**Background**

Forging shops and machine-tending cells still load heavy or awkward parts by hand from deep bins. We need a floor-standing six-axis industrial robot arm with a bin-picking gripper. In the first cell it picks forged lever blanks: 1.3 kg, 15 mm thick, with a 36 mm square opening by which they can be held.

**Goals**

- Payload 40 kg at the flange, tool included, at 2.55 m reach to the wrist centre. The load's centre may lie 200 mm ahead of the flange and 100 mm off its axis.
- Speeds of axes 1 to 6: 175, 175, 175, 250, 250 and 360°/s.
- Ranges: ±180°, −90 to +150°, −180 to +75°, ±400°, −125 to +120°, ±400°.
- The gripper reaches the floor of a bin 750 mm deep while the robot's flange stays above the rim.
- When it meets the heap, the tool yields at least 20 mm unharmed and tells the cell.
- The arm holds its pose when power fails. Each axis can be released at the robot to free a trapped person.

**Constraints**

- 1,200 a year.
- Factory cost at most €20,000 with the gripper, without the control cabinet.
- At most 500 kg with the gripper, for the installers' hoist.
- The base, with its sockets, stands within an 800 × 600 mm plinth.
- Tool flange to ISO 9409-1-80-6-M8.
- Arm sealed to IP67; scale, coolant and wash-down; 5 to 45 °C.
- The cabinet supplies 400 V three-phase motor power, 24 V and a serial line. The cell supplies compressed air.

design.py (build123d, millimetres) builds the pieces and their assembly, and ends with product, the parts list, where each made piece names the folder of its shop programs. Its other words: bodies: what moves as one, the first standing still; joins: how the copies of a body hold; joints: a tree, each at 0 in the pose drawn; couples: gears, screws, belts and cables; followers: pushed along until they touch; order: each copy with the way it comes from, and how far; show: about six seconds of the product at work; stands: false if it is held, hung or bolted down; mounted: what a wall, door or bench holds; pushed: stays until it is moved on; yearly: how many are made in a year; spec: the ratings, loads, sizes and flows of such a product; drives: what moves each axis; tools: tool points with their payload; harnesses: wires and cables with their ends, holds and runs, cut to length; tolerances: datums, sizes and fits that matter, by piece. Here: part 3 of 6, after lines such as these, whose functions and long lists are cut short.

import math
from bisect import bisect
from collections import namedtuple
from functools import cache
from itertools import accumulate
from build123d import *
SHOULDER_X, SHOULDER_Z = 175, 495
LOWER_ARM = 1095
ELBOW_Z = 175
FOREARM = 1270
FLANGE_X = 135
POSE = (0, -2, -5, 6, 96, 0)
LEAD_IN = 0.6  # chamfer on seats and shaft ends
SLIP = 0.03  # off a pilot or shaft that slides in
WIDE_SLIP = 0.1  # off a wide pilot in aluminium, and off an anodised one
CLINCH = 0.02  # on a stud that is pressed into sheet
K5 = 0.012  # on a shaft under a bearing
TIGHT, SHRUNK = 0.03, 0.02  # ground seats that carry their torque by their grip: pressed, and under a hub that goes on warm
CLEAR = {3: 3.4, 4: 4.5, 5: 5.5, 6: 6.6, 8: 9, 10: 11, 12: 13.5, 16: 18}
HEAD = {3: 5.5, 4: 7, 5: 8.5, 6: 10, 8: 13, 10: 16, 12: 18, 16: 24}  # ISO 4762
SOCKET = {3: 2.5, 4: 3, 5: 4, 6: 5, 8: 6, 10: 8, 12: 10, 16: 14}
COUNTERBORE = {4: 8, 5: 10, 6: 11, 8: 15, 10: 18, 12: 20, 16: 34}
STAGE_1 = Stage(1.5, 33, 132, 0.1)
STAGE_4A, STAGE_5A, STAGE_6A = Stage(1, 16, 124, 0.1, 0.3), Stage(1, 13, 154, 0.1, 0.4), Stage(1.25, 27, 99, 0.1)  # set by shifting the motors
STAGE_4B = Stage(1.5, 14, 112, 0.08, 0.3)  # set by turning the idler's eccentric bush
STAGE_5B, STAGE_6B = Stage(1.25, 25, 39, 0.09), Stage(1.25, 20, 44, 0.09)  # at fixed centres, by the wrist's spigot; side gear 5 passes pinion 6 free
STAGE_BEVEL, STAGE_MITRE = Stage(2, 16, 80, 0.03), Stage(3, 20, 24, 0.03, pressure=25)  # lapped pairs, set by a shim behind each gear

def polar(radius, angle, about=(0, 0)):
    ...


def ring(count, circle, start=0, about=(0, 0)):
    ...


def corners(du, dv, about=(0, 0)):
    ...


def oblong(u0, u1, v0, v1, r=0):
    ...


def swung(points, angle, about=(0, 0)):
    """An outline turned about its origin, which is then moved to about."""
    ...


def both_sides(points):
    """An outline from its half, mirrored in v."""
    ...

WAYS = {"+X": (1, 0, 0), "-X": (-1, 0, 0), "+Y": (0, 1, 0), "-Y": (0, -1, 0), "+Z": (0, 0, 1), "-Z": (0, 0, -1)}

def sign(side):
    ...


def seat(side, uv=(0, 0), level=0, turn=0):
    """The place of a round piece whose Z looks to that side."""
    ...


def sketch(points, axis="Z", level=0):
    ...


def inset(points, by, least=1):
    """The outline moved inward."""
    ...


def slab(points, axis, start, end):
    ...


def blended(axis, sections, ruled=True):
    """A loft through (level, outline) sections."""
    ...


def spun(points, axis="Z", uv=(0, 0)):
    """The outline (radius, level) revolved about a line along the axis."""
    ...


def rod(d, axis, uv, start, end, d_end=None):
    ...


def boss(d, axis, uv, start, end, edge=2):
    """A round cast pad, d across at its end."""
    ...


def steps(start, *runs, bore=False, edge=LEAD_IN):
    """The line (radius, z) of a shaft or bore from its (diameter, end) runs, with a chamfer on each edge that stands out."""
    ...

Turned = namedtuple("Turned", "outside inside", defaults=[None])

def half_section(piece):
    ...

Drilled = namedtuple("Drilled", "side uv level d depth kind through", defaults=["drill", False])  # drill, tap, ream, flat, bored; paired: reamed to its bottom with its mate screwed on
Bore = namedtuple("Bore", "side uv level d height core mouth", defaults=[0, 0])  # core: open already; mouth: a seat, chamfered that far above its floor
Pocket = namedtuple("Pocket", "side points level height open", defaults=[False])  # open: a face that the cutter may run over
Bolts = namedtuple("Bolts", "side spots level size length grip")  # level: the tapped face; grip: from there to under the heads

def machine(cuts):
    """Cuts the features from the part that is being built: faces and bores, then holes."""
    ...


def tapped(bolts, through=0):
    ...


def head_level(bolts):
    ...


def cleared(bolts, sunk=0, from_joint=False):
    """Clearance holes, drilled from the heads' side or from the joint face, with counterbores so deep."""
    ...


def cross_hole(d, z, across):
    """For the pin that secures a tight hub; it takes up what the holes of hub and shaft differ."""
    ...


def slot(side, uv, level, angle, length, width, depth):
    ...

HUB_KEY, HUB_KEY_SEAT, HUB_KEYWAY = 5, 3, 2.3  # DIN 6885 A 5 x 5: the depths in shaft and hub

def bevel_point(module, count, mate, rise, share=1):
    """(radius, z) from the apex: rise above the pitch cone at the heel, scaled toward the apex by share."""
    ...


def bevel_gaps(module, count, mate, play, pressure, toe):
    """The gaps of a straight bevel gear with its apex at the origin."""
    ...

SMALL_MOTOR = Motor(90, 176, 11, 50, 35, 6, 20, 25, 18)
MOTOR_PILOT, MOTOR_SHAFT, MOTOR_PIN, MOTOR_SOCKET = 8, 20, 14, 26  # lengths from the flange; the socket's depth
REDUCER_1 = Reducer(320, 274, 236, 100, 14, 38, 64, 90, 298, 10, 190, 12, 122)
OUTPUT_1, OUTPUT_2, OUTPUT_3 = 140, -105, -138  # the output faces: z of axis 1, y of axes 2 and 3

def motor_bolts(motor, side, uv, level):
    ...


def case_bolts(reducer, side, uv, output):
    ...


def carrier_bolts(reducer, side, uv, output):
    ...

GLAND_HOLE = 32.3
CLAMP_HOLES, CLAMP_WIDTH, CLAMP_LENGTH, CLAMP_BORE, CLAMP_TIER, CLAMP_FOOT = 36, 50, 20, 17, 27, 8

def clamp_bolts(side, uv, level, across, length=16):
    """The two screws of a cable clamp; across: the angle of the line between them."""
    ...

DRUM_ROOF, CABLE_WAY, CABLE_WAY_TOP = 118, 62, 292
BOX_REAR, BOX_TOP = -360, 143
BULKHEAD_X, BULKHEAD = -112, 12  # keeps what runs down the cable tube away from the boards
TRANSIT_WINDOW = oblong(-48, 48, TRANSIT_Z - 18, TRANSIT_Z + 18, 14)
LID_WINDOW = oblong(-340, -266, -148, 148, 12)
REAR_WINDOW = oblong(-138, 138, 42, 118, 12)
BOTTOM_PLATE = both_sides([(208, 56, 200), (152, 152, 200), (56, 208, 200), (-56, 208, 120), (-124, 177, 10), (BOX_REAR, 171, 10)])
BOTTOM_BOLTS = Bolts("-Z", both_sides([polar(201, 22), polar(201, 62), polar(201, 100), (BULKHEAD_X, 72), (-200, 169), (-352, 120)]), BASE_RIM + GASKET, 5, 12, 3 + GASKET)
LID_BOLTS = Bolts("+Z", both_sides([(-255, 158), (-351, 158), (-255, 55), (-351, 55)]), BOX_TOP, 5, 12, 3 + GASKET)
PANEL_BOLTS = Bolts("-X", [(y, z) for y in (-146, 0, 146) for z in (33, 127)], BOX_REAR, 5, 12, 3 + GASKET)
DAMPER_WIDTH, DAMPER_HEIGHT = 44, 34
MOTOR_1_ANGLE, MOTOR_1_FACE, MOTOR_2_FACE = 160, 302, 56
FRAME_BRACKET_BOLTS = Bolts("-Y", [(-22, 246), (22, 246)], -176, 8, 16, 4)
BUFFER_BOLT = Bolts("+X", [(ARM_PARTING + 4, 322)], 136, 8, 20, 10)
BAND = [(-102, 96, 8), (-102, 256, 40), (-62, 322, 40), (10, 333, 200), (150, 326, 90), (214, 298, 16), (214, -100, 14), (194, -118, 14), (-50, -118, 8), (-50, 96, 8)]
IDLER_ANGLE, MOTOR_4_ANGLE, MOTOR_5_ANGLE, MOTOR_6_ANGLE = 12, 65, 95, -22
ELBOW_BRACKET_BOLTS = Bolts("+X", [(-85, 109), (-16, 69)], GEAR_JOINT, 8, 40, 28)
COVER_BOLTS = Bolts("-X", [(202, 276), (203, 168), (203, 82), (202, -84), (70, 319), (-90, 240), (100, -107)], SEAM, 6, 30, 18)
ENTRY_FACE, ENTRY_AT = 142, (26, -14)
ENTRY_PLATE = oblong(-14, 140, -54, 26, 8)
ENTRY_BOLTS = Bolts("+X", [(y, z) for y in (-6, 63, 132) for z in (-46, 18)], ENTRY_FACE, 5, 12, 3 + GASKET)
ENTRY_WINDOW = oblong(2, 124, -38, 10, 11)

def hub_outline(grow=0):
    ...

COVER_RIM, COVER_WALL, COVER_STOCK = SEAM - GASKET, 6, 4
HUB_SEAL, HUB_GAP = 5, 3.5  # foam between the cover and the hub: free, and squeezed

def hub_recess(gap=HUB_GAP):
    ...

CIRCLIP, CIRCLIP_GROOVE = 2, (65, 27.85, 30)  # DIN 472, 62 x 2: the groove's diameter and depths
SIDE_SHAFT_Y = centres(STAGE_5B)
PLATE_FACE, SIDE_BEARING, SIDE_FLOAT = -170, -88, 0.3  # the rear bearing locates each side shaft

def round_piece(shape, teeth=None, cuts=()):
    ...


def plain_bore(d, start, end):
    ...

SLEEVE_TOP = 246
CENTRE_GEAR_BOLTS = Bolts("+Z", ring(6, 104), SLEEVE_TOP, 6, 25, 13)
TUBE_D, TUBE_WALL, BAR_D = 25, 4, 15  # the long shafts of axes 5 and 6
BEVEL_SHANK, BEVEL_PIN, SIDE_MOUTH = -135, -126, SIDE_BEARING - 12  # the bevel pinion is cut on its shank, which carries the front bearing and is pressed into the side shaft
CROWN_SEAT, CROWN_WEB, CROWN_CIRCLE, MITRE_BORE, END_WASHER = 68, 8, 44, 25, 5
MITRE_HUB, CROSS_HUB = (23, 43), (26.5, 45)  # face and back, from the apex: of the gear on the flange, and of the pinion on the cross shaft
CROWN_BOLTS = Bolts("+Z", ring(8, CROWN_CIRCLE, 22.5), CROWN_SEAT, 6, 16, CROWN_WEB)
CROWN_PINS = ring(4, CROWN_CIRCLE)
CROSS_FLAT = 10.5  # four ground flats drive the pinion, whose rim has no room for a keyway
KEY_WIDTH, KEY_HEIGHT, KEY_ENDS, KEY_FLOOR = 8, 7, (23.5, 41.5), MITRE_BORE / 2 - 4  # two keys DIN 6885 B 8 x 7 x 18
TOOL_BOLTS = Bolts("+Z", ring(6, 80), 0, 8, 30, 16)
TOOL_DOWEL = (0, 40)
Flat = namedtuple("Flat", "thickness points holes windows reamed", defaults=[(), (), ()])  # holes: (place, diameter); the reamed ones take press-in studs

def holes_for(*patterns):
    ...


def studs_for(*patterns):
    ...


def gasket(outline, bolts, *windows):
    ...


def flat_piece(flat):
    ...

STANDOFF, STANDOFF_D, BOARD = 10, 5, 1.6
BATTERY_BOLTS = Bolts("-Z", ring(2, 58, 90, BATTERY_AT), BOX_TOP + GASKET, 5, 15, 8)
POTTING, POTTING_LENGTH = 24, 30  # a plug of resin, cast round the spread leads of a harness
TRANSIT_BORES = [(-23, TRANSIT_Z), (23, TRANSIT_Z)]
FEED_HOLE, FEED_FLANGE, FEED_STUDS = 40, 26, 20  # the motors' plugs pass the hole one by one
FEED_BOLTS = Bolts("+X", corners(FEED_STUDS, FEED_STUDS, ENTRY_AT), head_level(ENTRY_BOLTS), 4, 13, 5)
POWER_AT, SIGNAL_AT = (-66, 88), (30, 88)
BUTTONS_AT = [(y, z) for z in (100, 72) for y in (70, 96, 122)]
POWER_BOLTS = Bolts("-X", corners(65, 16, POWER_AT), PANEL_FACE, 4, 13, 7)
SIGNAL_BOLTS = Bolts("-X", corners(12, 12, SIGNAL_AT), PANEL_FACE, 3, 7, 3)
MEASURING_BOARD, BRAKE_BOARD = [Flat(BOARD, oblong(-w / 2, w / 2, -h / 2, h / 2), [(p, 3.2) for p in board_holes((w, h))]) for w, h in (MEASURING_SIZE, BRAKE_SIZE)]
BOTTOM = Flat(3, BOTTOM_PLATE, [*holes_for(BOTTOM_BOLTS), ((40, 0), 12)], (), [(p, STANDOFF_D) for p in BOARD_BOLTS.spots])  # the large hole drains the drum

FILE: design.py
BOTTOM_GASKET = gasket(inset(BOTTOM_PLATE, -1), BOTTOM_BOLTS, both_sides([(188, 50, 180), (138, 138, 180), (50, 188, 180), (-50, 188, 60), (BULKHEAD_X + 12, 160, 10)]),
                       both_sides([(BULKHEAD_X - 12, 158, 10), (BOX_REAR + 20, 153, 10)]))
LID_ENDS, LID_FLAT, LID_BEND, LID_EDGE, LID_DROOP = (-376, -246), 172, 3, 14, 45  # its sides are turned down
LID = Flat(3, oblong(*LID_ENDS, -LID_FLAT, LID_FLAT), holes_for(LID_BOLTS), (), studs_for(BATTERY_BOLTS))
LID_GASKET = gasket(oblong(-359, -247, -167, 167, 10), LID_BOLTS, LID_WINDOW)
PANEL_OUTLINE = oblong(-155, 155, 24, 136, 6)
PANEL = Flat(3, PANEL_OUTLINE, [*holes_for(PANEL_BOLTS), (SIGNAL_AT, 20.5), *[(p, 12.3) for p in BUTTONS_AT]], [[(*p, 2) for p in corners(56.5, 18, POWER_AT)]], studs_for(POWER_BOLTS, SIGNAL_BOLTS))
PANEL_GASKET = gasket(PANEL_OUTLINE, PANEL_BOLTS, REAR_WINDOW)
ENTRY = Flat(3, ENTRY_PLATE, [*holes_for(ENTRY_BOLTS), (ENTRY_AT, FEED_HOLE)], (), studs_for(FEED_BOLTS))
ENTRY_GASKET = gasket(ENTRY_PLATE, ENTRY_BOLTS, ENTRY_WINDOW)
COVER_GASKET = gasket([(-102, 134, 14), *BAND[1:8], (-10, -118), (-10, -98), (193, -98, 4), (193, 286, 6), (146, 308, 60), (10, 314, 150), (-52, 304, 26), (-81, 250, 26), (-81, 144, 4), (-10, 144), (-10, 134)], COVER_BOLTS)
ELBOW_CLAMP = ("+X", (-80, 57), head_level(ELBOW_BRACKET_BOLTS))
ELBOW_BRACKET = Flat(4, [(-100, 121, 6), (-83, 119, 6), (-54, 88, 30), (-4, 79, 5), (-4, 58, 5), (-62, 29, 6), (-100, 29, 6)],
                     [*holes_for(ELBOW_BRACKET_BOLTS, clamp_bolts(*ELBOW_CLAMP, 90)), ((-62, 50), CLEAR[6]), ((-62, 64), CLEAR[6])])


@cache
def make_bottom_plate():
    return flat_piece(BOTTOM)


@cache
def make_bottom_plate_gasket():
    return flat_piece(BOTTOM_GASKET)


@cache
def make_base_lid():
    with BuildPart() as lid:
        add(flat_piece(LID))
        for s in (1, -1):
            edge, line = sketch(oblong(*LID_ENDS, 0, LID.thickness), "Y", s * LID_FLAT), Axis((0, s * LID_FLAT, -LID_BEND), (-s, 0, 0))
            revolve(edge, line, LID_DROOP)
            extrude(edge.rotate(line, LID_DROOP), LID_EDGE, dir=(0, *polar(s, -s * LID_DROOP)))
    return lid.part


@cache
def make_base_lid_gasket():
    return flat_piece(LID_GASKET)


@cache
def make_connector_plate():
    return flat_piece(PANEL)


@cache
def make_connector_plate_gasket():
    return flat_piece(PANEL_GASKET)


@cache
def make_entry_plate():
    return flat_piece(ENTRY)


@cache
def make_entry_plate_gasket():
    return flat_piece(ENTRY_GASKET)


@cache
def make_rear_cover_gasket():
    return flat_piece(COVER_GASKET)


@cache
def make_elbow_bracket():
    return flat_piece(ELBOW_BRACKET)


@cache
def make_measuring_board():
    return flat_piece(MEASURING_BOARD)


@cache
def make_brake_board():
    return flat_piece(BRAKE_BOARD)


SHELF, SHELF_SHEET, SHELF_END, SHELF_FOOT, SHELF_BEND = 288, 4, -330, 232, 5
SHELF_CLAMP = ("+Z", (0, -206), SHELF)
HOSE_GLAND_AT = (66, -302)
SHELF_HOLES = [*holes_for(clamp_bolts(*SHELF_CLAMP, 0)), (HOSE_GLAND_AT, GLAND_HOLE)]
SHELF_OUTLINE = [(-34, -150), (-34, -226, 10), (42, SHELF_END, 10), (94, SHELF_END, 10), (94, -270, 10), (34, -204, 10), (34, -150)]


def make_frame_bracket():
    back = FRAME_BRACKET_BOLTS.level
    with BuildPart() as bracket:
        extrude(sketch([(back, SHELF_FOOT), (back, SHELF, SHELF_BEND + SHELF_SHEET), (SHELF_END, SHELF), (SHELF_END, SHELF - SHELF_SHEET),
                        (back - SHELF_SHEET, SHELF - SHELF_SHEET, SHELF_BEND), (back - SHELF_SHEET, SHELF_FOOT)], "X", -100), 200, dir=(1, 0, 0))
        extrude(sketch(SHELF_OUTLINE), 2 * SHELF, dir=(0, 0, 1), mode=Mode.INTERSECT)
        machine([*cleared(FRAME_BRACKET_BOLTS), *[Drilled("+Z", p, SHELF, d, SHELF_SHEET, through=True) for p, d in SHELF_HOLES]])
    return bracket.part


# ---------------------------------------------------------------- tool: z runs from the robot's flange
CAGE_TOP, CAGE_ROOF, CAGE_FLOOR, CAGE_END = 165, 183, 318, 344
CAGE = oblong(-50, 50, -35, 35, 6)
POST_AT, POST = (39, 26), (22, 18)
CYLINDER_SIDE, CYLINDER_LENGTH, ROD_END, GIVE = 47, 94, 306, 22
EXTENSION, EXTENSION_WALL, EXTENSION_END, EXTENSION_CORNER = 50, 3, 635, 4
EXTENSION_HOLES, EXTENSION_HOLE, EXTENSION_PINS = (378, 456, 534), 36, (333, 620)
GRIPPER_PLATE, GRIPPER_TOP, GRIPPER_END, JAW_FACE, FINGER_END, JAW_STROKE = 643, 667, 742, 748, 882, 5
CYLINDER_BOLTS = Bolts("+Z", corners(16.25, 16.25), CAGE_TOP + 2, 5, 120, CAGE_ROOF + CYLINDER_LENGTH - CAGE_TOP - 2)
ROOF_BOLTS = Bolts("-Z", corners(*POST_AT), CAGE_ROOF, 6, 25, 11)
GUIDE_BOLTS = Bolts("+Z", corners(*POST_AT), CAGE_FLOOR, 6, 30, 19)
ROD_WASHER, ROD_SLEEVE, ROD_FLOAT = 1.6, 14, 0.2  # the head floats on a sleeve, so that the guide rods take side loads and the rod none
ROD_BOLT = Bolts("+Z", [(0, 0)], ROD_END - ROD_WASHER, 8, 25, ROD_WASHER + ROD_SLEEVE)
FOOT_BOLTS = Bolts("+Z", corners(14, 14), GRIPPER_PLATE, 6, 25, 16)
GRIPPER_BOLTS = Bolts("-Z", corners(54, 21), GRIPPER_TOP, 6, 30, 17)
SENSOR_BOX_BOLTS = Bolts("-Z", [(42, -8), (42, 8)], GRIPPER_PLATE, 4, 40, 32)
FINGER_BOLTS = Bolts("+Z", [(34, 0), (44, 0)], JAW_FACE, 5, 20, 9)
GUIDE_RODS, GUIDE_ROD, GUIDE_ROD_SEAT, GUIDE_ROD_PRESS = ring(2, 74), 12, 10, 0.03  # two hardened rods, held at both ends
BALL_BUSH, LUG_TOP, LUG_HALF = (21, 30), CAGE_ROOF + GIVE + 1, 16  # two ball bushes on each rod, at the ends of the head's lugs
CAGE_PIN, GRIPPER_PINS, PIN_SEAT, CENTRING = (23, 0), ring(2, 32, 90), 8, (8, 2.2)  # pins that clock the cage and the gripper, and the seats of the fingers' sleeves
TIE_FLAT, TIE_LEVEL = 27.5, 108  # a flat for the hoses' tie mount
TOOL_ADAPTER = (Turned(steps(-5, (50 - WIDE_SLIP, 0), (100, TOOL_BOLTS.grip), (62 - WIDE_SLIP, CYLINDER_BOLTS.level), edge=1), steps(-5, (25, CYLINDER_BOLTS.level), bore=True, edge=0)), None,
                [*cleared(TOOL_BOLTS, 0, True), Drilled("-Z", TOOL_DOWEL, 0, 8, 10, "ream"), *tapped(CYLINDER_BOLTS), Drilled("+Z", CAGE_PIN, CYLINDER_BOLTS.level, 4, PIN_SEAT + 1),
                 Pocket("+Y", oblong(-26, 26, TIE_LEVEL - 16, TIE_LEVEL + 16, 7), TIE_FLAT, 4)])
Block = namedtuple("Block", "axis points start end cuts")
SPIGOT = EXTENSION / 2 - EXTENSION_WALL - 0.3  # room for what the tube strays; epoxy fills it


def spigot_cuts(side, level, height, pin):
    """Four shoulders that leave a square spigot for the extension, its corners, and two pin holes."""
    return [*[Pocket(side, swung(oblong(SPIGOT, 60, -60, 60, 9), a), level, height) for a in (0, 90, 180, 270)],
            *[Pocket(side, swung(oblong(29, 52, -24, 24, 9), a), level, height) for a in (45, 135, 225, 315)],
            *[Drilled("+Y", (x, pin), SPIGOT, 6, 2 * SPIGOT, through=True) for x in (-14, 14)]]


def centring_seats(side):
    return [Drilled(side, p, JAW_FACE, *CENTRING, "flat") for p in FINGER_BOLTS.spots]


CAGE_PLATE = Block("Z", CAGE, CAGE_TOP, CAGE_ROOF, [
    Bore("-Z", (0, 0), CYLINDER_BOLTS.level, 62, 2, 0, 2), *cleared(ROOF_BOLTS, 7), *cleared(CYLINDER_BOLTS._replace(grip=16), 0, True), Drilled("+Z", CAGE_PIN, CAGE_ROOF, 4, 16, through=True),
    *[Drilled("+Z", p, CAGE_ROOF, GUIDE_ROD - GUIDE_ROD_PRESS, GUIDE_ROD_SEAT, "bored") for p in GUIDE_RODS]])
CAGE_POST = Block("Y", oblong(-POST[0] / 2, POST[0] / 2, CAGE_ROOF, CAGE_FLOOR), -POST[1] / 2, POST[1] / 2, [c for b in (ROOF_BOLTS, GUIDE_BOLTS) for c in tapped(b._replace(spots=[(0, 0)]))])
TUBE_GAP = 1  # the tube passes the plate without touching
GUIDE_PLATE = Block("Z", CAGE, CAGE_FLOOR, CAGE_END, [
    Pocket("+Z", [(*p, EXTENSION_CORNER + TUBE_GAP) for p in corners(EXTENSION / 2 + TUBE_GAP, EXTENSION / 2 + TUBE_GAP)], CAGE_FLOOR - 1, 27), *cleared(GUIDE_BOLTS, 7),
    *[Drilled("-Z", p, CAGE_FLOOR, GUIDE_ROD + 0.2, GUIDE_ROD_SEAT + 1, "flat") for p in GUIDE_RODS]])  # the rods are bonded here as the head has set them
EXTENSION_HEAD = Block("Y", oblong(-49.5, 49.5, LUG_TOP, CAGE_END), -EXTENSION / 2, EXTENSION / 2, [
    *[Pocket(side, oblong(-24.5, 24.5, LUG_TOP - 12, ROD_END, 8.5), level, EXTENSION) for side, level in (("+Y", -10), ("-Y", -9))],
    *[Pocket(side, points, sign(side) * LUG_HALF, 10) for side in ("+Y", "-Y") for points in (
        oblong(-62, 62, LUG_TOP - 12, ROD_END, 9), *[oblong(s * 27, s * 62, ROD_END - 12, CAGE_END + 12, 9) for s in (1, -1)])],
    *spigot_cuts("+Z", CAGE_FLOOR, 26, EXTENSION_PINS[0]),
    *[c for p in GUIDE_RODS for c in (Drilled("-Z", p, LUG_TOP, *BALL_BUSH, "bored"), Drilled("+Z", p, CAGE_FLOOR, *BALL_BUSH, "bored"), Drilled("-Z", p, LUG_TOP + BALL_BUSH[1], 14, 53, through=True))],
    Drilled("+Z", (0, 0), CAGE_END, COUNTERBORE[8], 24 + ROD_FLOAT, "flat"), Drilled("+Z", (0, 0), head_level(ROD_BOLT) - ROD_FLOAT, 11, ROD_SLEEVE - ROD_FLOAT, through=True)])
EXTENSION_FOOT = Block("Z", oblong(-31, 31, -29, 29, 5), EXTENSION_END - 26, GRIPPER_PLATE, [
    *spigot_cuts("-Z", EXTENSION_END, 26, EXTENSION_PINS[1]), *tapped(FOOT_BOLTS), *[Drilled("+Z", p, GRIPPER_PLATE, 6, PIN_SEAT + 1) for p in GRIPPER_PINS]])
GRIPPER_MOUNT = Block("Z", oblong(-73, 73, -32, 32, 5), GRIPPER_PLATE, GRIPPER_TOP, [
    *cleared(FOOT_BOLTS, 8), *cleared(GRIPPER_BOLTS, 7), *tapped(SENSOR_BOX_BOLTS), *[Drilled("+Z", p, GRIPPER_TOP, 6, GRIPPER_TOP - GRIPPER_PLATE, through=True) for p in GRIPPER_PINS]])
FINGER = Block("Y", [(6, JAW_FACE), (50, JAW_FACE), (50, JAW_FACE + 9), (23, JAW_FACE + 9, 6.5), (23, 836, 10), (18, 858, 10), (18, FINGER_END, 2), (8, FINGER_END, 2), (6, 836)], -9, 9,
               [*cleared(FINGER_BOLTS, 0, True), *centring_seats("-Z")])
EXTENSION_CUTS = [*[Drilled("+Y", (0, z), EXTENSION / 2, EXTENSION_HOLE, EXTENSION, "flat", True) for z in EXTENSION_HOLES],
                  *[Drilled("+Y", (x, z), EXTENSION / 2, 6, EXTENSION, through=True) for z in EXTENSION_PINS for x in (-14, 14)]]
WORK_LEVEL = 864
WORKPIECE = Flat(15, both_sides([(-112, 16, 12), (-56, 18, 30), (-30, 42, 24), (32, 42, 24), (54, 24, 24), (112, 30, 16)]), [((88, 0), 22)], [oblong(-18, 18, -18, 18, 8)])


def milled_piece(block):
    with BuildPart() as piece:
        extrude(sketch(block.points, block.axis, block.start), block.end - block.start, dir=WAYS["+" + block.axis])
        machine(block.cuts)
    return piece.part


@cache
def make_tool_adapter():
    return round_piece(*TOOL_ADAPTER)


@cache
def make_cage_plate():
    return milled_piece(CAGE_PLATE)


@cache
def make_cage_post():
    return milled_piece(CAGE_POST)


@cache
def make_guide_plate():
    return milled_piece(GUIDE_PLATE)


@cache
def make_extension_head():
    return milled_piece(EXTENSION_HEAD)


@cache
def make_extension_foot():
    return milled_piece(EXTENSION_FOOT)


@cache
def make_gripper_plate():
    return milled_piece(GRIPPER_MOUNT)


@cache
def make_finger():
    return milled_piece(FINGER)


@cache
def make_workpiece():
    return flat_piece(WORKPIECE)


def make_extension_tube():
    with BuildPart() as tube:
        with BuildSketch(Plane.XY.offset(CAGE_FLOOR)):
            RectangleRounded(EXTENSION, EXTENSION, EXTENSION_CORNER)
            RectangleRounded(EXTENSION - 2 * EXTENSION_WALL, EXTENSION - 2 * EXTENSION_WALL, EXTENSION_CORNER - EXTENSION_WALL, mode=Mode.SUBTRACT)
        extrude(amount=EXTENSION_END - CAGE_FLOOR)
        machine(EXTENSION_CUTS)
    return tube.part


# ---------------------------------------------------------------- bought motors: the flange on z = 0, the shaft toward -z
MOTOR_COVER = 6


def tube_of(outer, inner, start, end):
    return spun([(inner / 2, start), (outer / 2, start), (outer / 2, end), (inner / 2, end)])


def motor_sizes(motor):
    """The stator's outside and bore, where its stack begins and ends, and where the brake ends."""
    return round(0.84 * motor.square), round(0.54 * motor.square), motor.flange + 6, round(0.62 * motor.length), round(0.84 * motor.length)


def motor_outline(half, notch):
    return [p for a in range(0, 360, 90) for p in swung([(half, half - notch, 2), (half - 0.82 * notch, half - 0.82 * notch, 0.5 * notch), (half - notch, half, 2)], a)]


def motor_sockets(motor):
    """Where the power and the resolver socket open, and the way that they look."""
    if motor is SMALL_MOTOR:
        return [Vector(x, 0, motor.length + 6) for x in (-16, 16)], Vector(0, 0, 1)
    return [Vector(motor.square / 2 + 10, y, motor.length - 32) for y in (-16, 16)], Vector(1, 0, 0)


@cache
def make_motor_housing(motor):
    half, (stator, _, _, stack_end, _) = motor.square / 2, motor_sizes(motor)
    notch = round((half - motor.holes + HEAD[motor.screw] / 2 + 1) * 1.3)
    with BuildPart() as housing:
        extrude(sketch(oblong(-half, half, -half, half, 0.1 * motor.square)), motor.flange, dir=(0, 0, 1))
        extrude(sketch(motor_outline(half - 2, notch - 2), "Z", motor.flange), stack_end - motor.flange, dir=(0, 0, 1))
        extrude(sketch(motor_outline(half, notch), "Z", stack_end), motor.length - MOTOR_COVER - stack_end, dir=(0, 0, 1))
        if motor is not SMALL_MOTOR:  # cooling grooves, the seams of the end shields, notches, and the pad of the sockets
            add([slab(swung(oblong(half - 5, half, s * (half - notch - 3 - 6 * k), s * (half - notch - 6 - 6 * k)), a), "Z", motor.flange + 4, stack_end - 3) for a in range(0, 360, 90) for s in (1, -1) for k in range(4)], mode=Mode.SUBTRACT)
            for points, z in ((oblong(-half, half, -half, half, 0.1 * motor.square), motor.flange / 3), (motor_outline(half, notch), stack_end + 12)):
                add(rod(2 * motor.square, "Z", (0, 0), z, z + 1) - slab(inset(points, 0.8), "Z", z, z + 1), mode=Mode.SUBTRACT)
            machine([slot("-X", (s * (half - notch - 8), z), -half, 90, 12, 7, 3) for s in (1, -1) for z in (stack_end + 4, motor.length - 44)])
            add(slab(oblong(-30, 30, motor.length - 50, motor.length - 14, 12), "X", half - 1, half + 5))
            add([rod(d, "X", (p.Y, p.Z), half, p.X) for p, d in zip(motor_sockets(motor)[0], (26, 20))])
            add([boss(6, "X", (2, motor.length - z), half + 4, half + 7.5, 1) for z in (18.5, 45.5)])
        revolve(half_section(Turned(steps(-MOTOR_PILOT, (motor.pilot - SLIP, -5.5), (motor.pilot - 3.2, -2.8), (motor.pilot - SLIP, 1), edge=0.3))), Axis.Z)
        revolve(half_section(Turned(steps(-MOTOR_PILOT, (motor.shaft + 0.1, 0), (motor.shaft + 22, motor.flange), (stator, motor.length), edge=0))), Axis.Z, mode=Mode.SUBTRACT)
        machine(cleared(motor_bolts(motor, "+Z", (0, 0), 0)))
    return housing.part


@cache
def make_motor_cover(motor):
    half = motor.square / 2
    notch = round((half - motor.holes + HEAD[motor.screw] / 2 + 1) * 1.3)
    with BuildPart() as cover:
        extrude(sketch(motor_outline(half, notch), "Z", motor.length - MOTOR_COVER), MOTOR_COVER, dir=(0, 0, 1))
        chamfer(cover.edges().group_by(Axis.Z)[-1] + cover.edges().group_by(Axis.Z)[0], 0.8)
        add([boss(7, "Z", p, motor.length - 1, motor.length + 2.5, 1) for p in corners(half - 7, half - notch - 5) + corners(half - notch - 5, half - 7)])  # its screws
        if motor is SMALL_MOTOR:
            add([rod(d, "Z", (p.X, p.Y), motor.length - 1, p.Z) for p, d in zip(motor_sockets(motor)[0], (22, 16))])
    return cover.part

@cache
def make_motor_stator(motor):
    outer, bore, start, end, _ = motor_sizes(motor)
    with BuildPart() as stator:  # the stack, with the winding's heads at both ends
        revolve(sketch([(bore / 2, start + 12), (bore / 2 + 2, start + 12), (bore / 2 + 2, start, 3), (outer / 2 - 3, start, 3), (outer / 2 - 3, start + 12), (outer / 2, start + 12), (outer / 2, end - 12),
                        (outer / 2 - 3, end - 12), (outer / 2 - 3, end, 3), (bore / 2 + 2, end, 3), (bore / 2 + 2, end - 12), (bore / 2, end - 12)], "Y"), Axis.Z)
    return stator.part


@cache
def make_motor_rotor(motor):
    _, bore, start, end, _ = motor_sizes(motor)
    with BuildPart() as rotor:  # shaft, front bearing, magnets, rear bearing, tail
        revolve(half_section(Turned(steps(-MOTOR_SHAFT, (motor.shaft, 0.05), (motor.shaft + 21.9, motor.flange), (motor.shaft + 4, start + 12), (bore - 1.6, end - 12), (motor.shaft + 4, end + 3),
                                          (motor.shaft + 11.9, end + 10.95), (15, motor.length - MOTOR_COVER - 3), edge=0.4),
                                    steps(-MOTOR_SHAFT, (motor.socket, MOTOR_SOCKET - MOTOR_SHAFT), (0, motor.length - MOTOR_COVER - 3), bore=True))), Axis.Z)
        machine([cross_hole(6, -MOTOR_PIN, motor.shaft)])
    return rotor.part


@cache
def make_motor_brake(motor):
    outer, _, _, end, brake_end = motor_sizes(motor)
    with BuildPart() as brake:  # on the rear bearing's shield: disc, armature and coil
        revolve(half_section(Turned(steps(end + 3, (outer, end + 14), (outer - 22, end + 18), (outer - 8, brake_end), edge=0), steps(end + 3, (motor.shaft + 12, end + 11), (15.1, brake_end), bore=True, edge=0))), Axis.Z)
    return brake.part


@cache
def make_motor_resolver(motor):
    with BuildPart() as resolver:
        add(tube_of(52, 15.6, motor_sizes(motor)[4], motor_sizes(motor)[4] + 16))
    return resolver.part


# ---------------------------------------------------------------- bought reducers: the output face on z = 0
@cache
def make_reducer_case(r):
    with BuildPart() as case:
        revolve(half_section(Turned(steps(r.body_from, (r.body - SLIP, r.flange_from), (r.flange, r.flange_to), (r.body - SLIP, r.flange_to + 6), (r.body - 4.8, r.flange_to + 10), (r.body - SLIP, r.body_to)),
                                    steps(r.body_from, (r.carrier + 0.1, r.body_from + 20), (r.carrier - 12, r.body_to - 16), (r.carrier + 0.1, r.body_to), bore=True, edge=0))), Axis.Z)
        machine(cleared(case_bolts(r, "-Z", (0, 0), 0)))
    return case.part


@cache
def make_reducer_carrier(r):
    with BuildPart() as carrier:  # with its main bearings, cranks and discs
        revolve(half_section(Turned(steps(0, (r.carrier - SLIP, r.body_from + 19.95), (r.carrier - 12.1, r.body_to - 15.95), (r.carrier - SLIP, r.length), edge=0.5),
                                    steps(0, *([(70.5, 22), (r.hollow + 12, 38)] if r is REDUCER_1 else [(0, 22)]), (r.hollow, r.length), bore=True))), Axis.Z)
        machine(tapped(carrier_bolts(r, "-Z", (0, 0), 0)))
    return carrier.part


def make_reducer_sleeve():
    return round_piece(Turned(steps(OUTPUT_1 + 22.1, (REDUCER_1.hollow + 11.9, OUTPUT_1 + 37.9), (REDUCER_1.hollow - 0.1, SLEEVE_TOP), (85 - SLIP, SLEEVE_TOP + 8)), plain_bore(76, OUTPUT_1 + 22.1, SLEEVE_TOP + 8)), None, tapped(CENTRE_GEAR_BOLTS))


def make_reducer_input_gear(r, reach):
    """z runs from the motor's flange; reach: from there to the reducer's output face."""
    return round_piece(Turned(steps(MOTOR_SHAFT - MOTOR_SOCKET + 1, (18 + TIGHT, MOTOR_SHAFT), (26, reach - 44), (r.hollow - 0.2, reach - 24))), None, [cross_hole(6, MOTOR_PIN, 18)])


# ---------------------------------------------------------------- bought bevel sets: the apex at the origin
BEVEL_TOE, MITRE_TOE = 0.77, 0.67


def bevel_gear(stage, count, toe, back, cuts=(), topped=False):
    """topped: its tips are turned down to the pitch circle at the heel."""
    mate = stage.pinion + stage.wheel - count
    point = lambda rise, share=1: bevel_point(stage.module, count, mate, rise * stage.module, share)
    with BuildPart() as gear:
        revolve(sketch([point(-1.8, toe), point(1, toe), point(1), point(-1.8), *back], "Y"), Axis.Z)
        if topped:
            Cylinder(stage.module * count / 2, 2 * stage.module * count, mode=Mode.INTERSECT)
        add(bevel_gaps(stage.module, count, mate, stage.play, stage.pressure, toe), mode=Mode.SUBTRACT)
        machine(cuts)
    return gear.part


@cache
def make_crown_wheel():
    seat_z = CROWN_SEAT - SIDE_SHAFT_Y
    back = [(75, seat_z - 3), (50, seat_z + CROWN_WEB), (15, seat_z + CROWN_WEB), (15, seat_z), (52, seat_z), (59, seat_z - 8)]
    return bevel_gear(STAGE_BEVEL, STAGE_BEVEL.wheel, BEVEL_TOE, back, [*cleared(CROWN_BOLTS._replace(level=seat_z)), *[Drilled("-Z", p, seat_z, 6, CROWN_WEB, through=True) for p in CROWN_PINS]])


@cache
def make_bevel_pinion():
    shank = steps(82, (24, -SIDE_BEARING), (17 + K5, -BEVEL_SHANK))[1:]
    return bevel_gear(STAGE_BEVEL, STAGE_BEVEL.pinion, BEVEL_TOE, [*shank, (0, -BEVEL_SHANK), (0, 62.2)], [cross_hole(6, -BEVEL_PIN, 17)])


@cache
def make_mitre_gear():
    (face, back), reach = MITRE_HUB, KEY_FLOOR + KEY_HEIGHT + 0.3
    return bevel_gear(STAGE_MITRE, STAGE_MITRE.wheel, MITRE_TOE, [(19, 40), (19, back), *plain_bore(MITRE_BORE, face, back)[::-1], (16.5, face)],
                      [Pocket("+Z", oblong(-reach, reach, -KEY_WIDTH / 2, KEY_WIDTH / 2, 0.25), 10, 40)], True)


def make_mitre_pinion():
    face, back = CROSS_HUB
    with BuildPart() as pinion:
        add(bevel_gear(STAGE_MITRE, STAGE_MITRE.pinion, MITRE_TOE, [(19, 41), (19, back), (0, back), (0, face), (16.5, face)], topped=True))
        with BuildSketch(Plane.XY.offset(face)):
            Circle(MITRE_BORE / 2)
            Rectangle(2 * CROSS_FLAT, 2 * CROSS_FLAT, mode=Mode.INTERSECT)
        extrude(amount=back - face, mode=Mode.SUBTRACT)
        chamfer(pinion.faces().sort_by(Axis.Z)[-1].inner_wires()[0].edges(), LEAD_IN)
    return pinion.part


# ---------------------------------------------------------------- bearings, seals and fasteners
BALL_BEARINGS = {"6002": (15, 32, 9), "6005": (25, 47, 12), "6203": (17, 40, 12)}
RADIAL_BEARINGS = {**BALL_BEARINGS, "6007": (35, 62, 14), "NJ202": (15, 35, 11), "NJ203": (17, 40, 12), "NJ1005": (25, 47, 12)}
ROLLER_BEARINGS = {"32920": (100, 140, 25), "32006": (30, 55, 17), "32005": (25, 47, 15)}
TILT_BEARING = (80, 100, 10)
SEAL_LIP, SEAL_GRIP = 0.6, 0.25


@cache
def make_radial_bearing_ring(sizes, outer):
    bore, outside, width = sizes
    split = bore + 0.32 * (outside - bore)
    with BuildPart() as bearing:
        add(tube_of(outside, split + 0.1, 0, width) if outer else tube_of(split, bore, 0, width))
    return bearing.part


@cache
def make_angular_bearing_ring(sizes, outer):
    bore, outside, width = sizes
    middle, ball = (bore + outside) / 4, 0.55 * width
    with BuildPart() as bearing:
        add(tube_of(outside, 2 * middle + 0.6 * ball, 0, width) if outer else tube_of(2 * middle - 0.6 * ball, bore, 0, width))
        with Locations((0, 0, width / 2)):  # the raceway, or the row of balls as a ring
            Torus(middle, ball / 2 + 0.04 * outer, mode=Mode.SUBTRACT if outer else Mode.ADD)
    return bearing.part


@cache
def make_roller_bearing_ring(sizes, outer):
    """The cup's back lies on z = 0; the cone carries its rollers, drawn as a ring."""
    bore, outside, width = sizes
    race = lambda z: outside / 2 - 0.42 * (outside - bore) / 2 + 0.25 * z
    cup = [(race(0), 0), (outside / 2, 0, 1), (outside / 2, 0.78 * width), (race(0.78 * width), 0.78 * width)]
    cone = [(bore / 2, 0), (bore / 2 + 2.5, 0), (bore / 2 + 2.5, 2), (race(1) - 0.04, 1), (race(0.76 * width) - 0.04, 0.76 * width), (race(0) - 1.5, 0.84 * width), (race(0) - 1.5, width), (bore / 2, width, 1)]
    with BuildPart() as bearing:
        revolve(sketch(cup if outer else cone, "Y"), Axis.Z)
    return bearing.part


@cache
def make_shaft_seal(shaft, outside, width):
    """Drawn free: larger than its seat, and tighter than its shaft. The air side lies on z = 0."""
    shaft, outside = shaft - SEAL_LIP, outside + SEAL_GRIP
    shape = [(0.93, 0), (1, 0.1), (1, 1), (0.74, 1), (0.74, 0.28), (0.34, 0.28), (0.36, 0.92), (0.2, 0.92), (0, 0.72), (0.18, 0.28), (0.2, 0)]
    with BuildPart() as seal:
        revolve(sketch([(shaft / 2 + a * (outside - shaft) / 2, b * width) for a, b in shape], "Y"), Axis.Z)
    return seal.part


@cache
def make_o_ring(bore, cord):
    with BuildPart() as o_ring:
        Torus((bore + cord) / 2, cord / 2)
    return o_ring.part


def make_end_cap():
    return round_piece(Turned(steps(0, (50 + SEAL_GRIP, 7)), steps(0, (45, 5), (0, 7), bore=True)))


def hexagon(flats):
    return ring(6, flats / math.cos(math.radians(30)))


@cache
def make_cap_screw(d, length):
    with BuildPart() as screw:
        revolve(half_section(Turned([(d / 2 - 0.5, -length), (d / 2, 0.5 - length), (d / 2, 0), (HEAD[d] / 2, 0), (HEAD[d] / 2, 0.9 * d), (HEAD[d] / 2 - 0.1 * d, d)])), Axis.Z)
        extrude(sketch(hexagon(SOCKET[d]), "Z", d), 0.55 * d, dir=(0, 0, -1), mode=Mode.SUBTRACT)
    return screw.part


@cache
def make_button_screw(d, length):
    with BuildPart() as screw:
        revolve(half_section(Turned([(d / 2 - 0.5, -length), (d / 2, 0.5 - length), (d / 2, 0), (0.95 * d, 0), (0.95 * d, 0.1 * d), (0.7 * d, 0.4 * d), (0.4 * d, 0.55 * d)])), Axis.Z)
        extrude(sketch(hexagon(0.6 * d), "Z", d), 0.8 * d, dir=(0, 0, -1), mode=Mode.SUBTRACT)
    return screw.part


@cache
def make_dowel_pin(d, length):  # m6, set with retaining compound; drawn at its nominal size
    return round_piece(Turned(steps(0, (d, length), edge=0.4)))


@cache
def make_washer(bore, outside, thickness):
    return round_piece(Turned(steps(0, (outside, thickness), edge=0), steps(0, (bore, thickness), edge=0)))


@cache
def make_spring_pin(d, length):  # drawn as it sits, closed by its hole
    return round_piece(Turned(steps(0, (d + 0.04, length), edge=0.4), steps(0, (0.6 * d, length), edge=0)), None, [Pocket("+Z", oblong(0, d, -0.2, 0.2), -1, length + 2)])


@cache
def make_grooved_pin():  # without its grooves
    return round_piece(Turned(steps(0, (6.04, 12), edge=0.4)))


@cache
def make_key():
    return milled_piece(Block("X", oblong(-KEY_WIDTH / 2, KEY_WIDTH / 2, *KEY_ENDS), KEY_FLOOR, KEY_FLOOR + KEY_HEIGHT, ()))


@cache
def make_hub_key(length):
    return milled_piece(Block("X", oblong(-HUB_KEY / 2, HUB_KEY / 2, -length / 2, length / 2, HUB_KEY / 2), -HUB_KEY_SEAT, HUB_KEY - HUB_KEY_SEAT, ()))


def make_circlip():  # without its lugs
    return round_piece(Turned(steps(0, (CIRCLIP_GROOVE[0], CIRCLIP), edge=0), steps(0, (55, CIRCLIP), edge=0)), None, [Pocket("+Z", oblong(0, 40, -7, 7), -1, CIRCLIP + 2)])


def make_locknut():
    return round_piece(Turned([(58, 0), (65, 5), (65, 15), (56, 15.5), (56, 18)], plain_bore(100, 0, 18)), None, [Pocket("+Z", swung(oblong(61, 70, -5, 5), a), -1, 20) for a in range(0, 360, 90)])


@cache
def make_oil_plug():
    return round_piece(Turned(steps(-12, (16, 0), (21, 3), edge=0.4)), None, [Pocket("+Z", hexagon(8), -4, 8)])


@cache
def make_standoff():  # its clinching head is drawn plain
    return round_piece(Turned(steps(-BOTTOM.thickness, (STANDOFF_D + CLINCH, 0), (STANDOFF_D - SLIP, STANDOFF), edge=0)), None, [Drilled("+Z", (0, 0), STANDOFF, 3, 7, "flat")])


@cache
def make_stud(d, length):  # flush in a sheet of 3; its clinching head is drawn plain
    return round_piece(Turned(steps(-3, (d + CLINCH, 0), (d, length), edge=0)))


LOCK_NUTS = {3: (5.5, 2.4, 4), 4: (7, 3.2, 5), 5: (8, 4.7, 6.2)}  # ISO 10511: across flats, thread, overall


@cache
def make_lock_nut(d):
    flats, height, overall = LOCK_NUTS[d]
    with BuildPart() as nut:
        extrude(sketch(hexagon(flats)), height, dir=(0, 0, 1))
        add(rod(0.94 * flats, "Z", (0, 0), height, overall, 0.8 * flats))
        add(rod(d, "Z", (0, 0), -1, overall + 1), mode=Mode.SUBTRACT)
    return nut.part


# ---------------------------------------------------------------- dampers, clamps and electrical fittings
@cache
def make_damper():
    half = DAMPER_WIDTH / 2
    with BuildPart() as damper:
        extrude(sketch([(-18, -half, 4), (18, -half, 4), (24, 0, 12), (18, half, 4), (-18, half, 4), (-20, 0, 12)]), DAMPER_HEIGHT, dir=(0, 0, 1))
        chamfer(damper.edges().group_by(Axis.Z)[-1], 2)
        machine(cleared(Bolts("+Z", [(-11, 0), (11, 0)], 0, 6, 20, 10), DAMPER_HEIGHT - 10))
    return damper.part


def make_arm_buffer():
    with BuildPart() as buffer:
        loft([sketch(oblong(-26, 26, -30, 30, 6)), sketch(oblong(-26, 26, -30, 30, 6), "Z", 8), sketch(oblong(-19, 19, -22, 22, 6), "Z", 20)], ruled=True)
        machine(cleared(Bolts("+Z", [(0, 0)], 0, 8, 20, BUFFER_BOLT.grip), 10))
    return buffer.part


@cache
def make_cable_clamp(*bores):  # its halves are drawn as one
    top = CLAMP_BORE + CLAMP_TIER * (len(bores) - 1) + 13
    with BuildPart() as clamp:
        extrude(sketch([(-CLAMP_WIDTH / 2, 0), (CLAMP_WIDTH / 2, 0), (CLAMP_WIDTH / 2, CLAMP_FOOT, 2), (13, CLAMP_FOOT), (13, top, 12), (-13, top, 12), (-13, CLAMP_FOOT), (-CLAMP_WIDTH / 2, CLAMP_FOOT, 2)], "Y", -CLAMP_LENGTH / 2), CLAMP_LENGTH, dir=(0, 1, 0))
        add([rod(d, "Y", (0, CLAMP_BORE + k * CLAMP_TIER), -CLAMP_LENGTH, CLAMP_LENGTH) for k, d in enumerate(bores)], mode=Mode.SUBTRACT)
        machine(cleared(clamp_bolts("+Z", (0, 0), 0, 0)))
    return clamp.part


@cache
def make_thin_nut(d, flats, height):
    return milled_piece(Block("Z", hexagon(flats), 0, height, [Drilled("+Z", (0, 0), height, d, height, through=True)]))


@cache
def make_gland(bundle):
    with BuildPart() as gland:  # M32 x 1.5
        revolve(half_section(Turned([(16, -10), (16, 5), (17, 5), (17, 19), (13, 24)])), Axis.Z)
        extrude(sketch(hexagon(36)), 6, dir=(0, 0, 1))
        add(rod(bundle, "Z", (0, 0), -20, 30), mode=Mode.SUBTRACT)
    return gland.part


def make_cable_transit():  # slit to each bore, and drawn shut and free: put round the harnesses and pushed into the bulkhead's window until its bead springs out behind
    with BuildPart() as transit:
        add(slab(inset(TRANSIT_WINDOW, -8), "X", -POTTING_LENGTH / 2, -7.2))  # the flange takes the cables' pull
        add(slab(inset(TRANSIT_WINDOW, -1), "X", -7.2, 7.2))
        add(blended("X", [(7.2, inset(TRANSIT_WINDOW, -2.5)), (13, inset(TRANSIT_WINDOW, 1))]))
        add([rod(POTTING - 1, "X", p, -16, 16) for p in TRANSIT_BORES], mode=Mode.SUBTRACT)
    return transit.part


@cache
def make_potting(bundle):  # the leads in it are drawn as one bore
    return round_piece(Turned(steps(-POTTING_LENGTH / 2, (POTTING, POTTING_LENGTH / 2), edge=1), plain_bore(bundle, -POTTING_LENGTH / 2, POTTING_LENGTH / 2)))


@cache
def make_feed_through_half():  # the two close round the harness once it is laid
    with BuildPart() as half:
        extrude(sketch([(*p, 6) for p in corners(FEED_FLANGE, FEED_FLANGE)]), FEED_BOLTS.grip, dir=(0, 0, 1))
        add(rod(30, "Z", (0, 0), -POTTING_LENGTH / 2, POTTING_LENGTH / 2))
        add(rod(POTTING + 0.1, "Z", (0, 0), -20, 20), mode=Mode.SUBTRACT)
        machine(cleared(FEED_BOLTS._replace(side="+Z", spots=corners(FEED_STUDS, FEED_STUDS), level=0)))
        split(bisect_by=Plane.YZ)
    return half.part


@cache
def make_cable_bush():  # a bell mouth at each end of the cable tube
    r = CABLE_WAY / 2 + 0.02
    with BuildPart() as bush:
        revolve(sketch([(r - 1.5, -30), (r - 0.5, -30), (r, -28), (r, 0), (36, 0), (36, 10, 1), (r - 2.5, 10, 6), (r - 2.5, -24)], "Y"), Axis.Z)
    return bush.part


def make_hub_seal():  # drawn free
    with BuildPart() as seal:
        add(hub_recess(HUB_SEAL))
        add([hub_recess(0), slab(hub_outline(-22), "Y", -60, 0)], mode=Mode.SUBTRACT)
        add(slab(oblong(-38, 0, -150, 150), "X", -150, COVER_RIM), mode=Mode.INTERSECT)
    return seal.part


def make_tie_mount():
    with BuildPart() as mount:
        extrude(sketch(oblong(-14, 14, -14, 14, 2)), 1.5, dir=(0, 0, 1))
        extrude(sketch([(-6, 1), (-5, 5), (5, 5), (6, 1), (3, 1), (3, 3.6), (-3, 3.6), (-3, 1)], "X", -4), 8, dir=(1, 0, 0))
    return mount.part


def make_power_socket():  # bulkhead housing, size 24 B
    with BuildPart() as socket:
        extrude(sketch(oblong(-70, 70, -22, 22, 4)), POWER_BOLTS.grip, dir=(0, 0, 1))
        extrude(sketch(oblong(-59, 59, -21, 21, 4)), 28, dir=(0, 0, 1))
        extrude(sketch(oblong(-55, 55, -17, 17, 2)), 14, dir=(0, 0, -1))
        machine([Pocket("+Z", oblong(-55, 55, -17, 17, 2), 16, 12), *cleared(Bolts("+Z", corners(65, 16), 0, 4, 12, POWER_BOLTS.grip))])
    return socket.part


def make_signal_socket():
    with BuildPart() as socket:
        extrude(sketch(oblong(-16, 16, -16, 16, 3)), SIGNAL_BOLTS.grip, dir=(0, 0, 1))
        revolve(half_section(Turned(steps(-12, (20, 0), (23, 22)), steps(-12, (0, 10), (19, 22), bore=True))), Axis.Z)
        machine(cleared(Bolts("+Z", corners(12, 12), 0, 3, 6, SIGNAL_BOLTS.grip)))
    return socket.part


@cache
def make_brake_button():  # its plunger lies 5.5 down in a guard collar
    with BuildPart() as button:
        revolve(half_section(Turned(steps(-18, (12, 0), (21, 11)), steps(-18, (0, 3), (17, 11), bore=True))), Axis.Z)
        add(rod(10, "Z", (0, 0), 3, 5.5))
    return button.part


def make_battery():  # in its holder
    with BuildPart() as battery:
        extrude(sketch(oblong(-9, 9, -35, 35, 4)), BATTERY_BOLTS.grip, dir=(0, 0, 1))
        extrude(sketch(oblong(-28, 28, -21, 21, 5)), 22, dir=(0, 0, 1))
        machine(cleared(BATTERY_BOLTS._replace(side="+Z", spots=ring(2, 58, 90), level=0)))
    return battery.part


# ---------------------------------------------------------------- bought pieces of the tool
CYLINDER_PORTS = (CAGE_ROOF + 9, CAGE_ROOF + CYLINDER_LENGTH - 9)
GRIPPER_PORTS, GRIPPER_HALF, PORT = (GRIPPER_TOP + 16, GRIPPER_TOP + 40), 64, 9.73  # G1/8
SWITCH_SLOT, SWITCH_FLOOR, SWITCH_END = 6, 20.5, CAGE_ROOF + 76  # the switch drops out in the first 2 of the give, and the cell stops the arm
PROBE_SLOT, PROBE_FLOOR, PROBE_END = GRIPPER_END - 10, 25, 42  # the probe tells open, gripped and empty apart
SENSOR_HEIGHT = 6.5


def make_tool_cylinder():
    with BuildPart() as cylinder:
        extrude(sketch([(*p, 5) for p in corners(CYLINDER_SIDE / 2, CYLINDER_SIDE / 2)], "Z", CAGE_ROOF), CYLINDER_LENGTH, dir=(0, 0, 1))
        machine([*[Pocket("+Z", swung(oblong(SWITCH_FLOOR, 25, y - 2.5, y + 2.5), a), CAGE_ROOF + 16, CYLINDER_LENGTH - 32) for a in (0, 180, 270) for y in (-SWITCH_SLOT, SWITCH_SLOT)],
                 *[Drilled("+Z", p, CAGE_ROOF + CYLINDER_LENGTH, 5.1, CYLINDER_LENGTH, through=True) for p in CYLINDER_BOLTS.spots],
                 Drilled("+Z", (0, 0), CAGE_ROOF + CYLINDER_LENGTH, 12.1, 78, "flat"), *[Drilled("+Y", (0, z), CYLINDER_SIDE / 2, PORT, 7.5, "flat") for z in CYLINDER_PORTS]])
    return cylinder.part


def make_tool_cylinder_rod():
    return round_piece(Turned(steps(CAGE_ROOF + 16 + GIVE, (12, ROD_BOLT.level))), None, [Drilled("+Z", (0, 0), ROD_BOLT.level, 8, 14, "flat")])


JAW_SECTION = [(-15, GRIPPER_END - 16), (15, GRIPPER_END - 16), (15, GRIPPER_END - 7), (10, GRIPPER_END - 7), (10, JAW_FACE), (-10, JAW_FACE), (-10, GRIPPER_END - 7), (-15, GRIPPER_END - 7)]


def make_gripper_body():
    with BuildPart() as gripper:
        extrude(sketch(oblong(-GRIPPER_HALF, GRIPPER_HALF, -28, 28, 3), "Z", GRIPPER_TOP), GRIPPER_END - GRIPPER_TOP, dir=(0, 0, 1))
        chamfer(gripper.edges().group_by(Axis.Z)[-1], 2)
        add([slab(inset(JAW_SECTION, -0.05), "X", s, s * 56) for s in (1, -1)], mode=Mode.SUBTRACT)
        machine([*[Pocket(side, oblong(-44, 44, z, z + 3), sign(side) * PROBE_FLOOR, 4) for side in ("+Y", "-Y") for z in (GRIPPER_TOP + 12, PROBE_SLOT)],  # sensor slots
                 *[Drilled("-X", (0, z), -GRIPPER_HALF, 14, 3, "flat") for z in GRIPPER_PORTS],
                 *[Drilled("+X", (y, GRIPPER_PORTS[1]), GRIPPER_HALF, PORT, 7.5, "flat") for y in (-9, 9)], *tapped(GRIPPER_BOLTS),
                 *[Drilled("-Z", p, GRIPPER_TOP, 6, PIN_SEAT + 1) for p in GRIPPER_PINS]])
    return gripper.part


@cache
def make_gripper_jaw():
    return milled_piece(Block("X", JAW_SECTION, 1 + JAW_STROKE, 51, [*tapped(FINGER_BOLTS), *centring_seats("+Z")]))


def make_sensor_box():
    return milled_piece(Block("Z", oblong(33, 62, -14, 14, 3), GRIPPER_PLATE - SENSOR_BOX_BOLTS.grip, GRIPPER_PLATE, cleared(SENSOR_BOX_BOLTS)))


def make_cylinder_switch():  # in a slot at the back
    return milled_piece(Block("Z", oblong(SWITCH_SLOT - 2.5, SWITCH_SLOT + 2.5, -SWITCH_FLOOR - SENSOR_HEIGHT, -SWITCH_FLOOR, 0.5), SWITCH_END - 25, SWITCH_END, ()))


def make_jaw_probe():  # in a slot at the back
    return milled_piece(Block("X", oblong(-PROBE_FLOOR - SENSOR_HEIGHT, -PROBE_FLOOR, PROBE_SLOT, PROBE_SLOT + 3, 0.5), PROBE_END - 35, PROBE_END, ()))


FITTING_REACH, FITTING_MOUTH = 18, 20


@cache
def make_elbow_fitting():
    with BuildPart() as fitting:  # its thread toward -z, its mouth toward +x
        revolve(half_section(Turned(steps(-6, (PORT, 0), (13, FITTING_REACH + 7)))), Axis.Z)
        add(rod(12, "X", (0, FITTING_REACH), 0, FITTING_MOUTH))
    return fitting.part


@cache
def make_guide_rod():
    return round_piece(Turned(steps(CAGE_ROOF - GUIDE_ROD_SEAT, (GUIDE_ROD, CAGE_FLOOR + GUIDE_ROD_SEAT), edge=1)))


@cache
def make_ball_bush():  # without its balls
    return round_piece(Turned(steps(0, (BALL_BUSH[0] - 0.05, BALL_BUSH[1])), plain_bore(GUIDE_ROD + 0.02, 0, BALL_BUSH[1])))


def make_silencer():
    return round_piece(Turned(steps(-6, (PORT, 0), (13, 4), (10, 9))))


BASE = Rot(0, 0, -90)
FRAME = BASE * Rot(0, 0, POSE[0])
ARM = FRAME * Pos(SHOULDER_X, 0, SHOULDER_Z) * Rot(0, POSE[1], 0)
ELBOW = ARM * Pos(0, 0, LOWER_ARM) * Rot(0, POSE[2], 0)
FORE = ELBOW * Pos(0, 0, ELBOW_Z) * Rot(POSE[3], 0, 0)
WRIST = FORE * Pos(FOREARM, 0, 0)
TILT = WRIST * Rot(0, POSE[4], 0)
FLANGE = TILT * seat("+X", turn=POSE[5])
TOOL = FLANGE * Pos(0, 0, FLANGE_X)


def point(link, *at):
    return [round(v, 3) for v in (link * Pos(Vector(*at))).position]


def way(link, side):
    return [round(v, 6) for v in (link * Pos(Vector(WAYS[side] if isinstance(side, str) else side))).position - link.position]


def meshed(turn, count, toward, mate):
    """The turn of a gear with mate teeth that lies in the direction toward from a gear of count teeth, so that tooth meets gap."""
    return (toward + 180 - (turn - toward) * count / mate + 180 / mate) % (360 / mate)


TURN_1 = meshed(0, STAGE_1.wheel, MOTOR_1_ANGLE, STAGE_1.pinion)
TURN_IDLER = meshed(POSE[3], STAGE_4B.wheel, IDLER_ANGLE, STAGE_4B.pinion)
MITRE_RATIO = STAGE_MITRE.wheel / STAGE_MITRE.pinion
TURN_CROSS = POSE[4] - MITRE_RATIO * POSE[5] + 180 / STAGE_MITRE.pinion
BEVEL_RATIO = STAGE_BEVEL.wheel / STAGE_BEVEL.pinion
BEVEL_STEP = 360 / STAGE_BEVEL.pinion
TURN_SIDES = [(s * BEVEL_RATIO * turn + BEVEL_STEP / 2) % BEVEL_STEP + 90 + s * BEVEL_STEP for s, turn in ((-1, POSE[4]), (1, TURN_CROSS))]
PIN_TEETH = (6, 0)  # whole teeth by which the long shafts stand turned, so that the pins of wheel 5 pass the idler wheel
TURN_SHAFTS = [meshed(turn, stage.wheel, toward, stage.pinion) + teeth * 360 / stage.pinion for turn, toward, stage, teeth in zip(TURN_SIDES, (0, 180), (STAGE_5B, STAGE_6B), PIN_TEETH)]
TURN_MOTORS = [meshed(TURN_IDLER, STAGE_4A.wheel, MOTOR_4_ANGLE, STAGE_4A.pinion),
               *[meshed(turn + POSE[3], stage.wheel, toward, stage.pinion) for turn, toward, stage in zip(TURN_SHAFTS, (MOTOR_5_ANGLE, MOTOR_6_ANGLE), (STAGE_5A, STAGE_6A))]]

# ---------------------------------------------------------------- copies, in the order of assembly
AT, BODIES, JOINS, BENCHES = {}, {}, [], [[]]
LOCKED = "Cap screw, thread lock,"


def copy(name, body, place, joined=None, by="press"):
    AT.setdefault(name, []).append(place)
    label = f"{name}-{len(AT[name])}"
    BODIES.setdefault(body, []).append(label)
    if joined:
        JOINS.append([label, joined, by])
    return label


def put(copies, link=None, side=None, travel=0):
    BENCHES[-1].append({"put": copies, **({"from": way(link, side), "travel": travel} if side else {})})
    return copies


def fit(name, body, place, side=None, travel=0, joined=None, by="press"):
    """Places one copy, which comes from that side of its own frame."""
    return put([copy(name, body, place, joined, by)], place, side, travel)[0]


def on_bench():
    BENCHES.append([])


def from_bench(name, link, side, travel):
    built = BENCHES.pop()
    BENCHES[0].append({"group": name, "steps": built})
    put(["@" + name], link, side, travel)


def screw_in(bolts, body, link, kind="Cap screw", spare=10):
    return put([copy(f"{kind} M{bolts.size}x{bolts.length}", body, link * seat(bolts.side, p, head_level(bolts))) for p in bolts.spots], link, bolts.side, bolts.length + spare)


def led_in(link, *moves):
    """Gives the last step further moves on its way out."""
    step = BENCHES[-1][-1]
    step["path"] = [[v * step["travel"] for v in step.pop("from")], *[way(link, move) for move in moves]]
    del step["travel"]


def pin_across(d, length, z, body, shaft, hub):
    """A pin through the hub at z of the shaft's frame."""
    return fit(f"Spring pin {d}x{length}", body, shaft * seat("+X", (0, z), -length / 2), "+Z", length + 2, hub)


def fit_key(key, body, shaft):
    d, z, length = key
    fit(f"Hub key {length}", body, shaft * Pos(d / 2, 0, z), "+X", 5)
    led_in(shaft, (0, 0, -10), (10, 0, 0))


def fit_dowels(size, spots, level, body, link, side, pressed_in):
    put([copy(f"Dowel pin {size}", body, link * seat(side, p, level), pressed_in) for p in spots], link, side, 45)


def pin_tube(z, shaft, hub):
    """One from each side, clear of the bar: solid and set in sealant, so that no oil passes."""
    for side in ("+X", "-X"):
        fit("Grooved pin", "shaft 5", shaft * seat(side, (0, z), sign(side) * (TUBE_D / 2 - TUBE_WALL)), "+Z", 14, hub)


def plug(ports, body, link):
    for port in ports:
        fit("Oil plug", body, link * seat(port.side, port.uv, port.level), "+Z", 40)


def bearing(name, place, side, travel, outer, inner):
    """outer, inner: the body of that ring and the copy that it is pressed to; None where it is a sliding fit."""
    return put([copy(f"Bearing {name} {part} ring", body, place, to) for part, (body, to) in (("outer", outer), ("inner", inner))], place, side, travel)
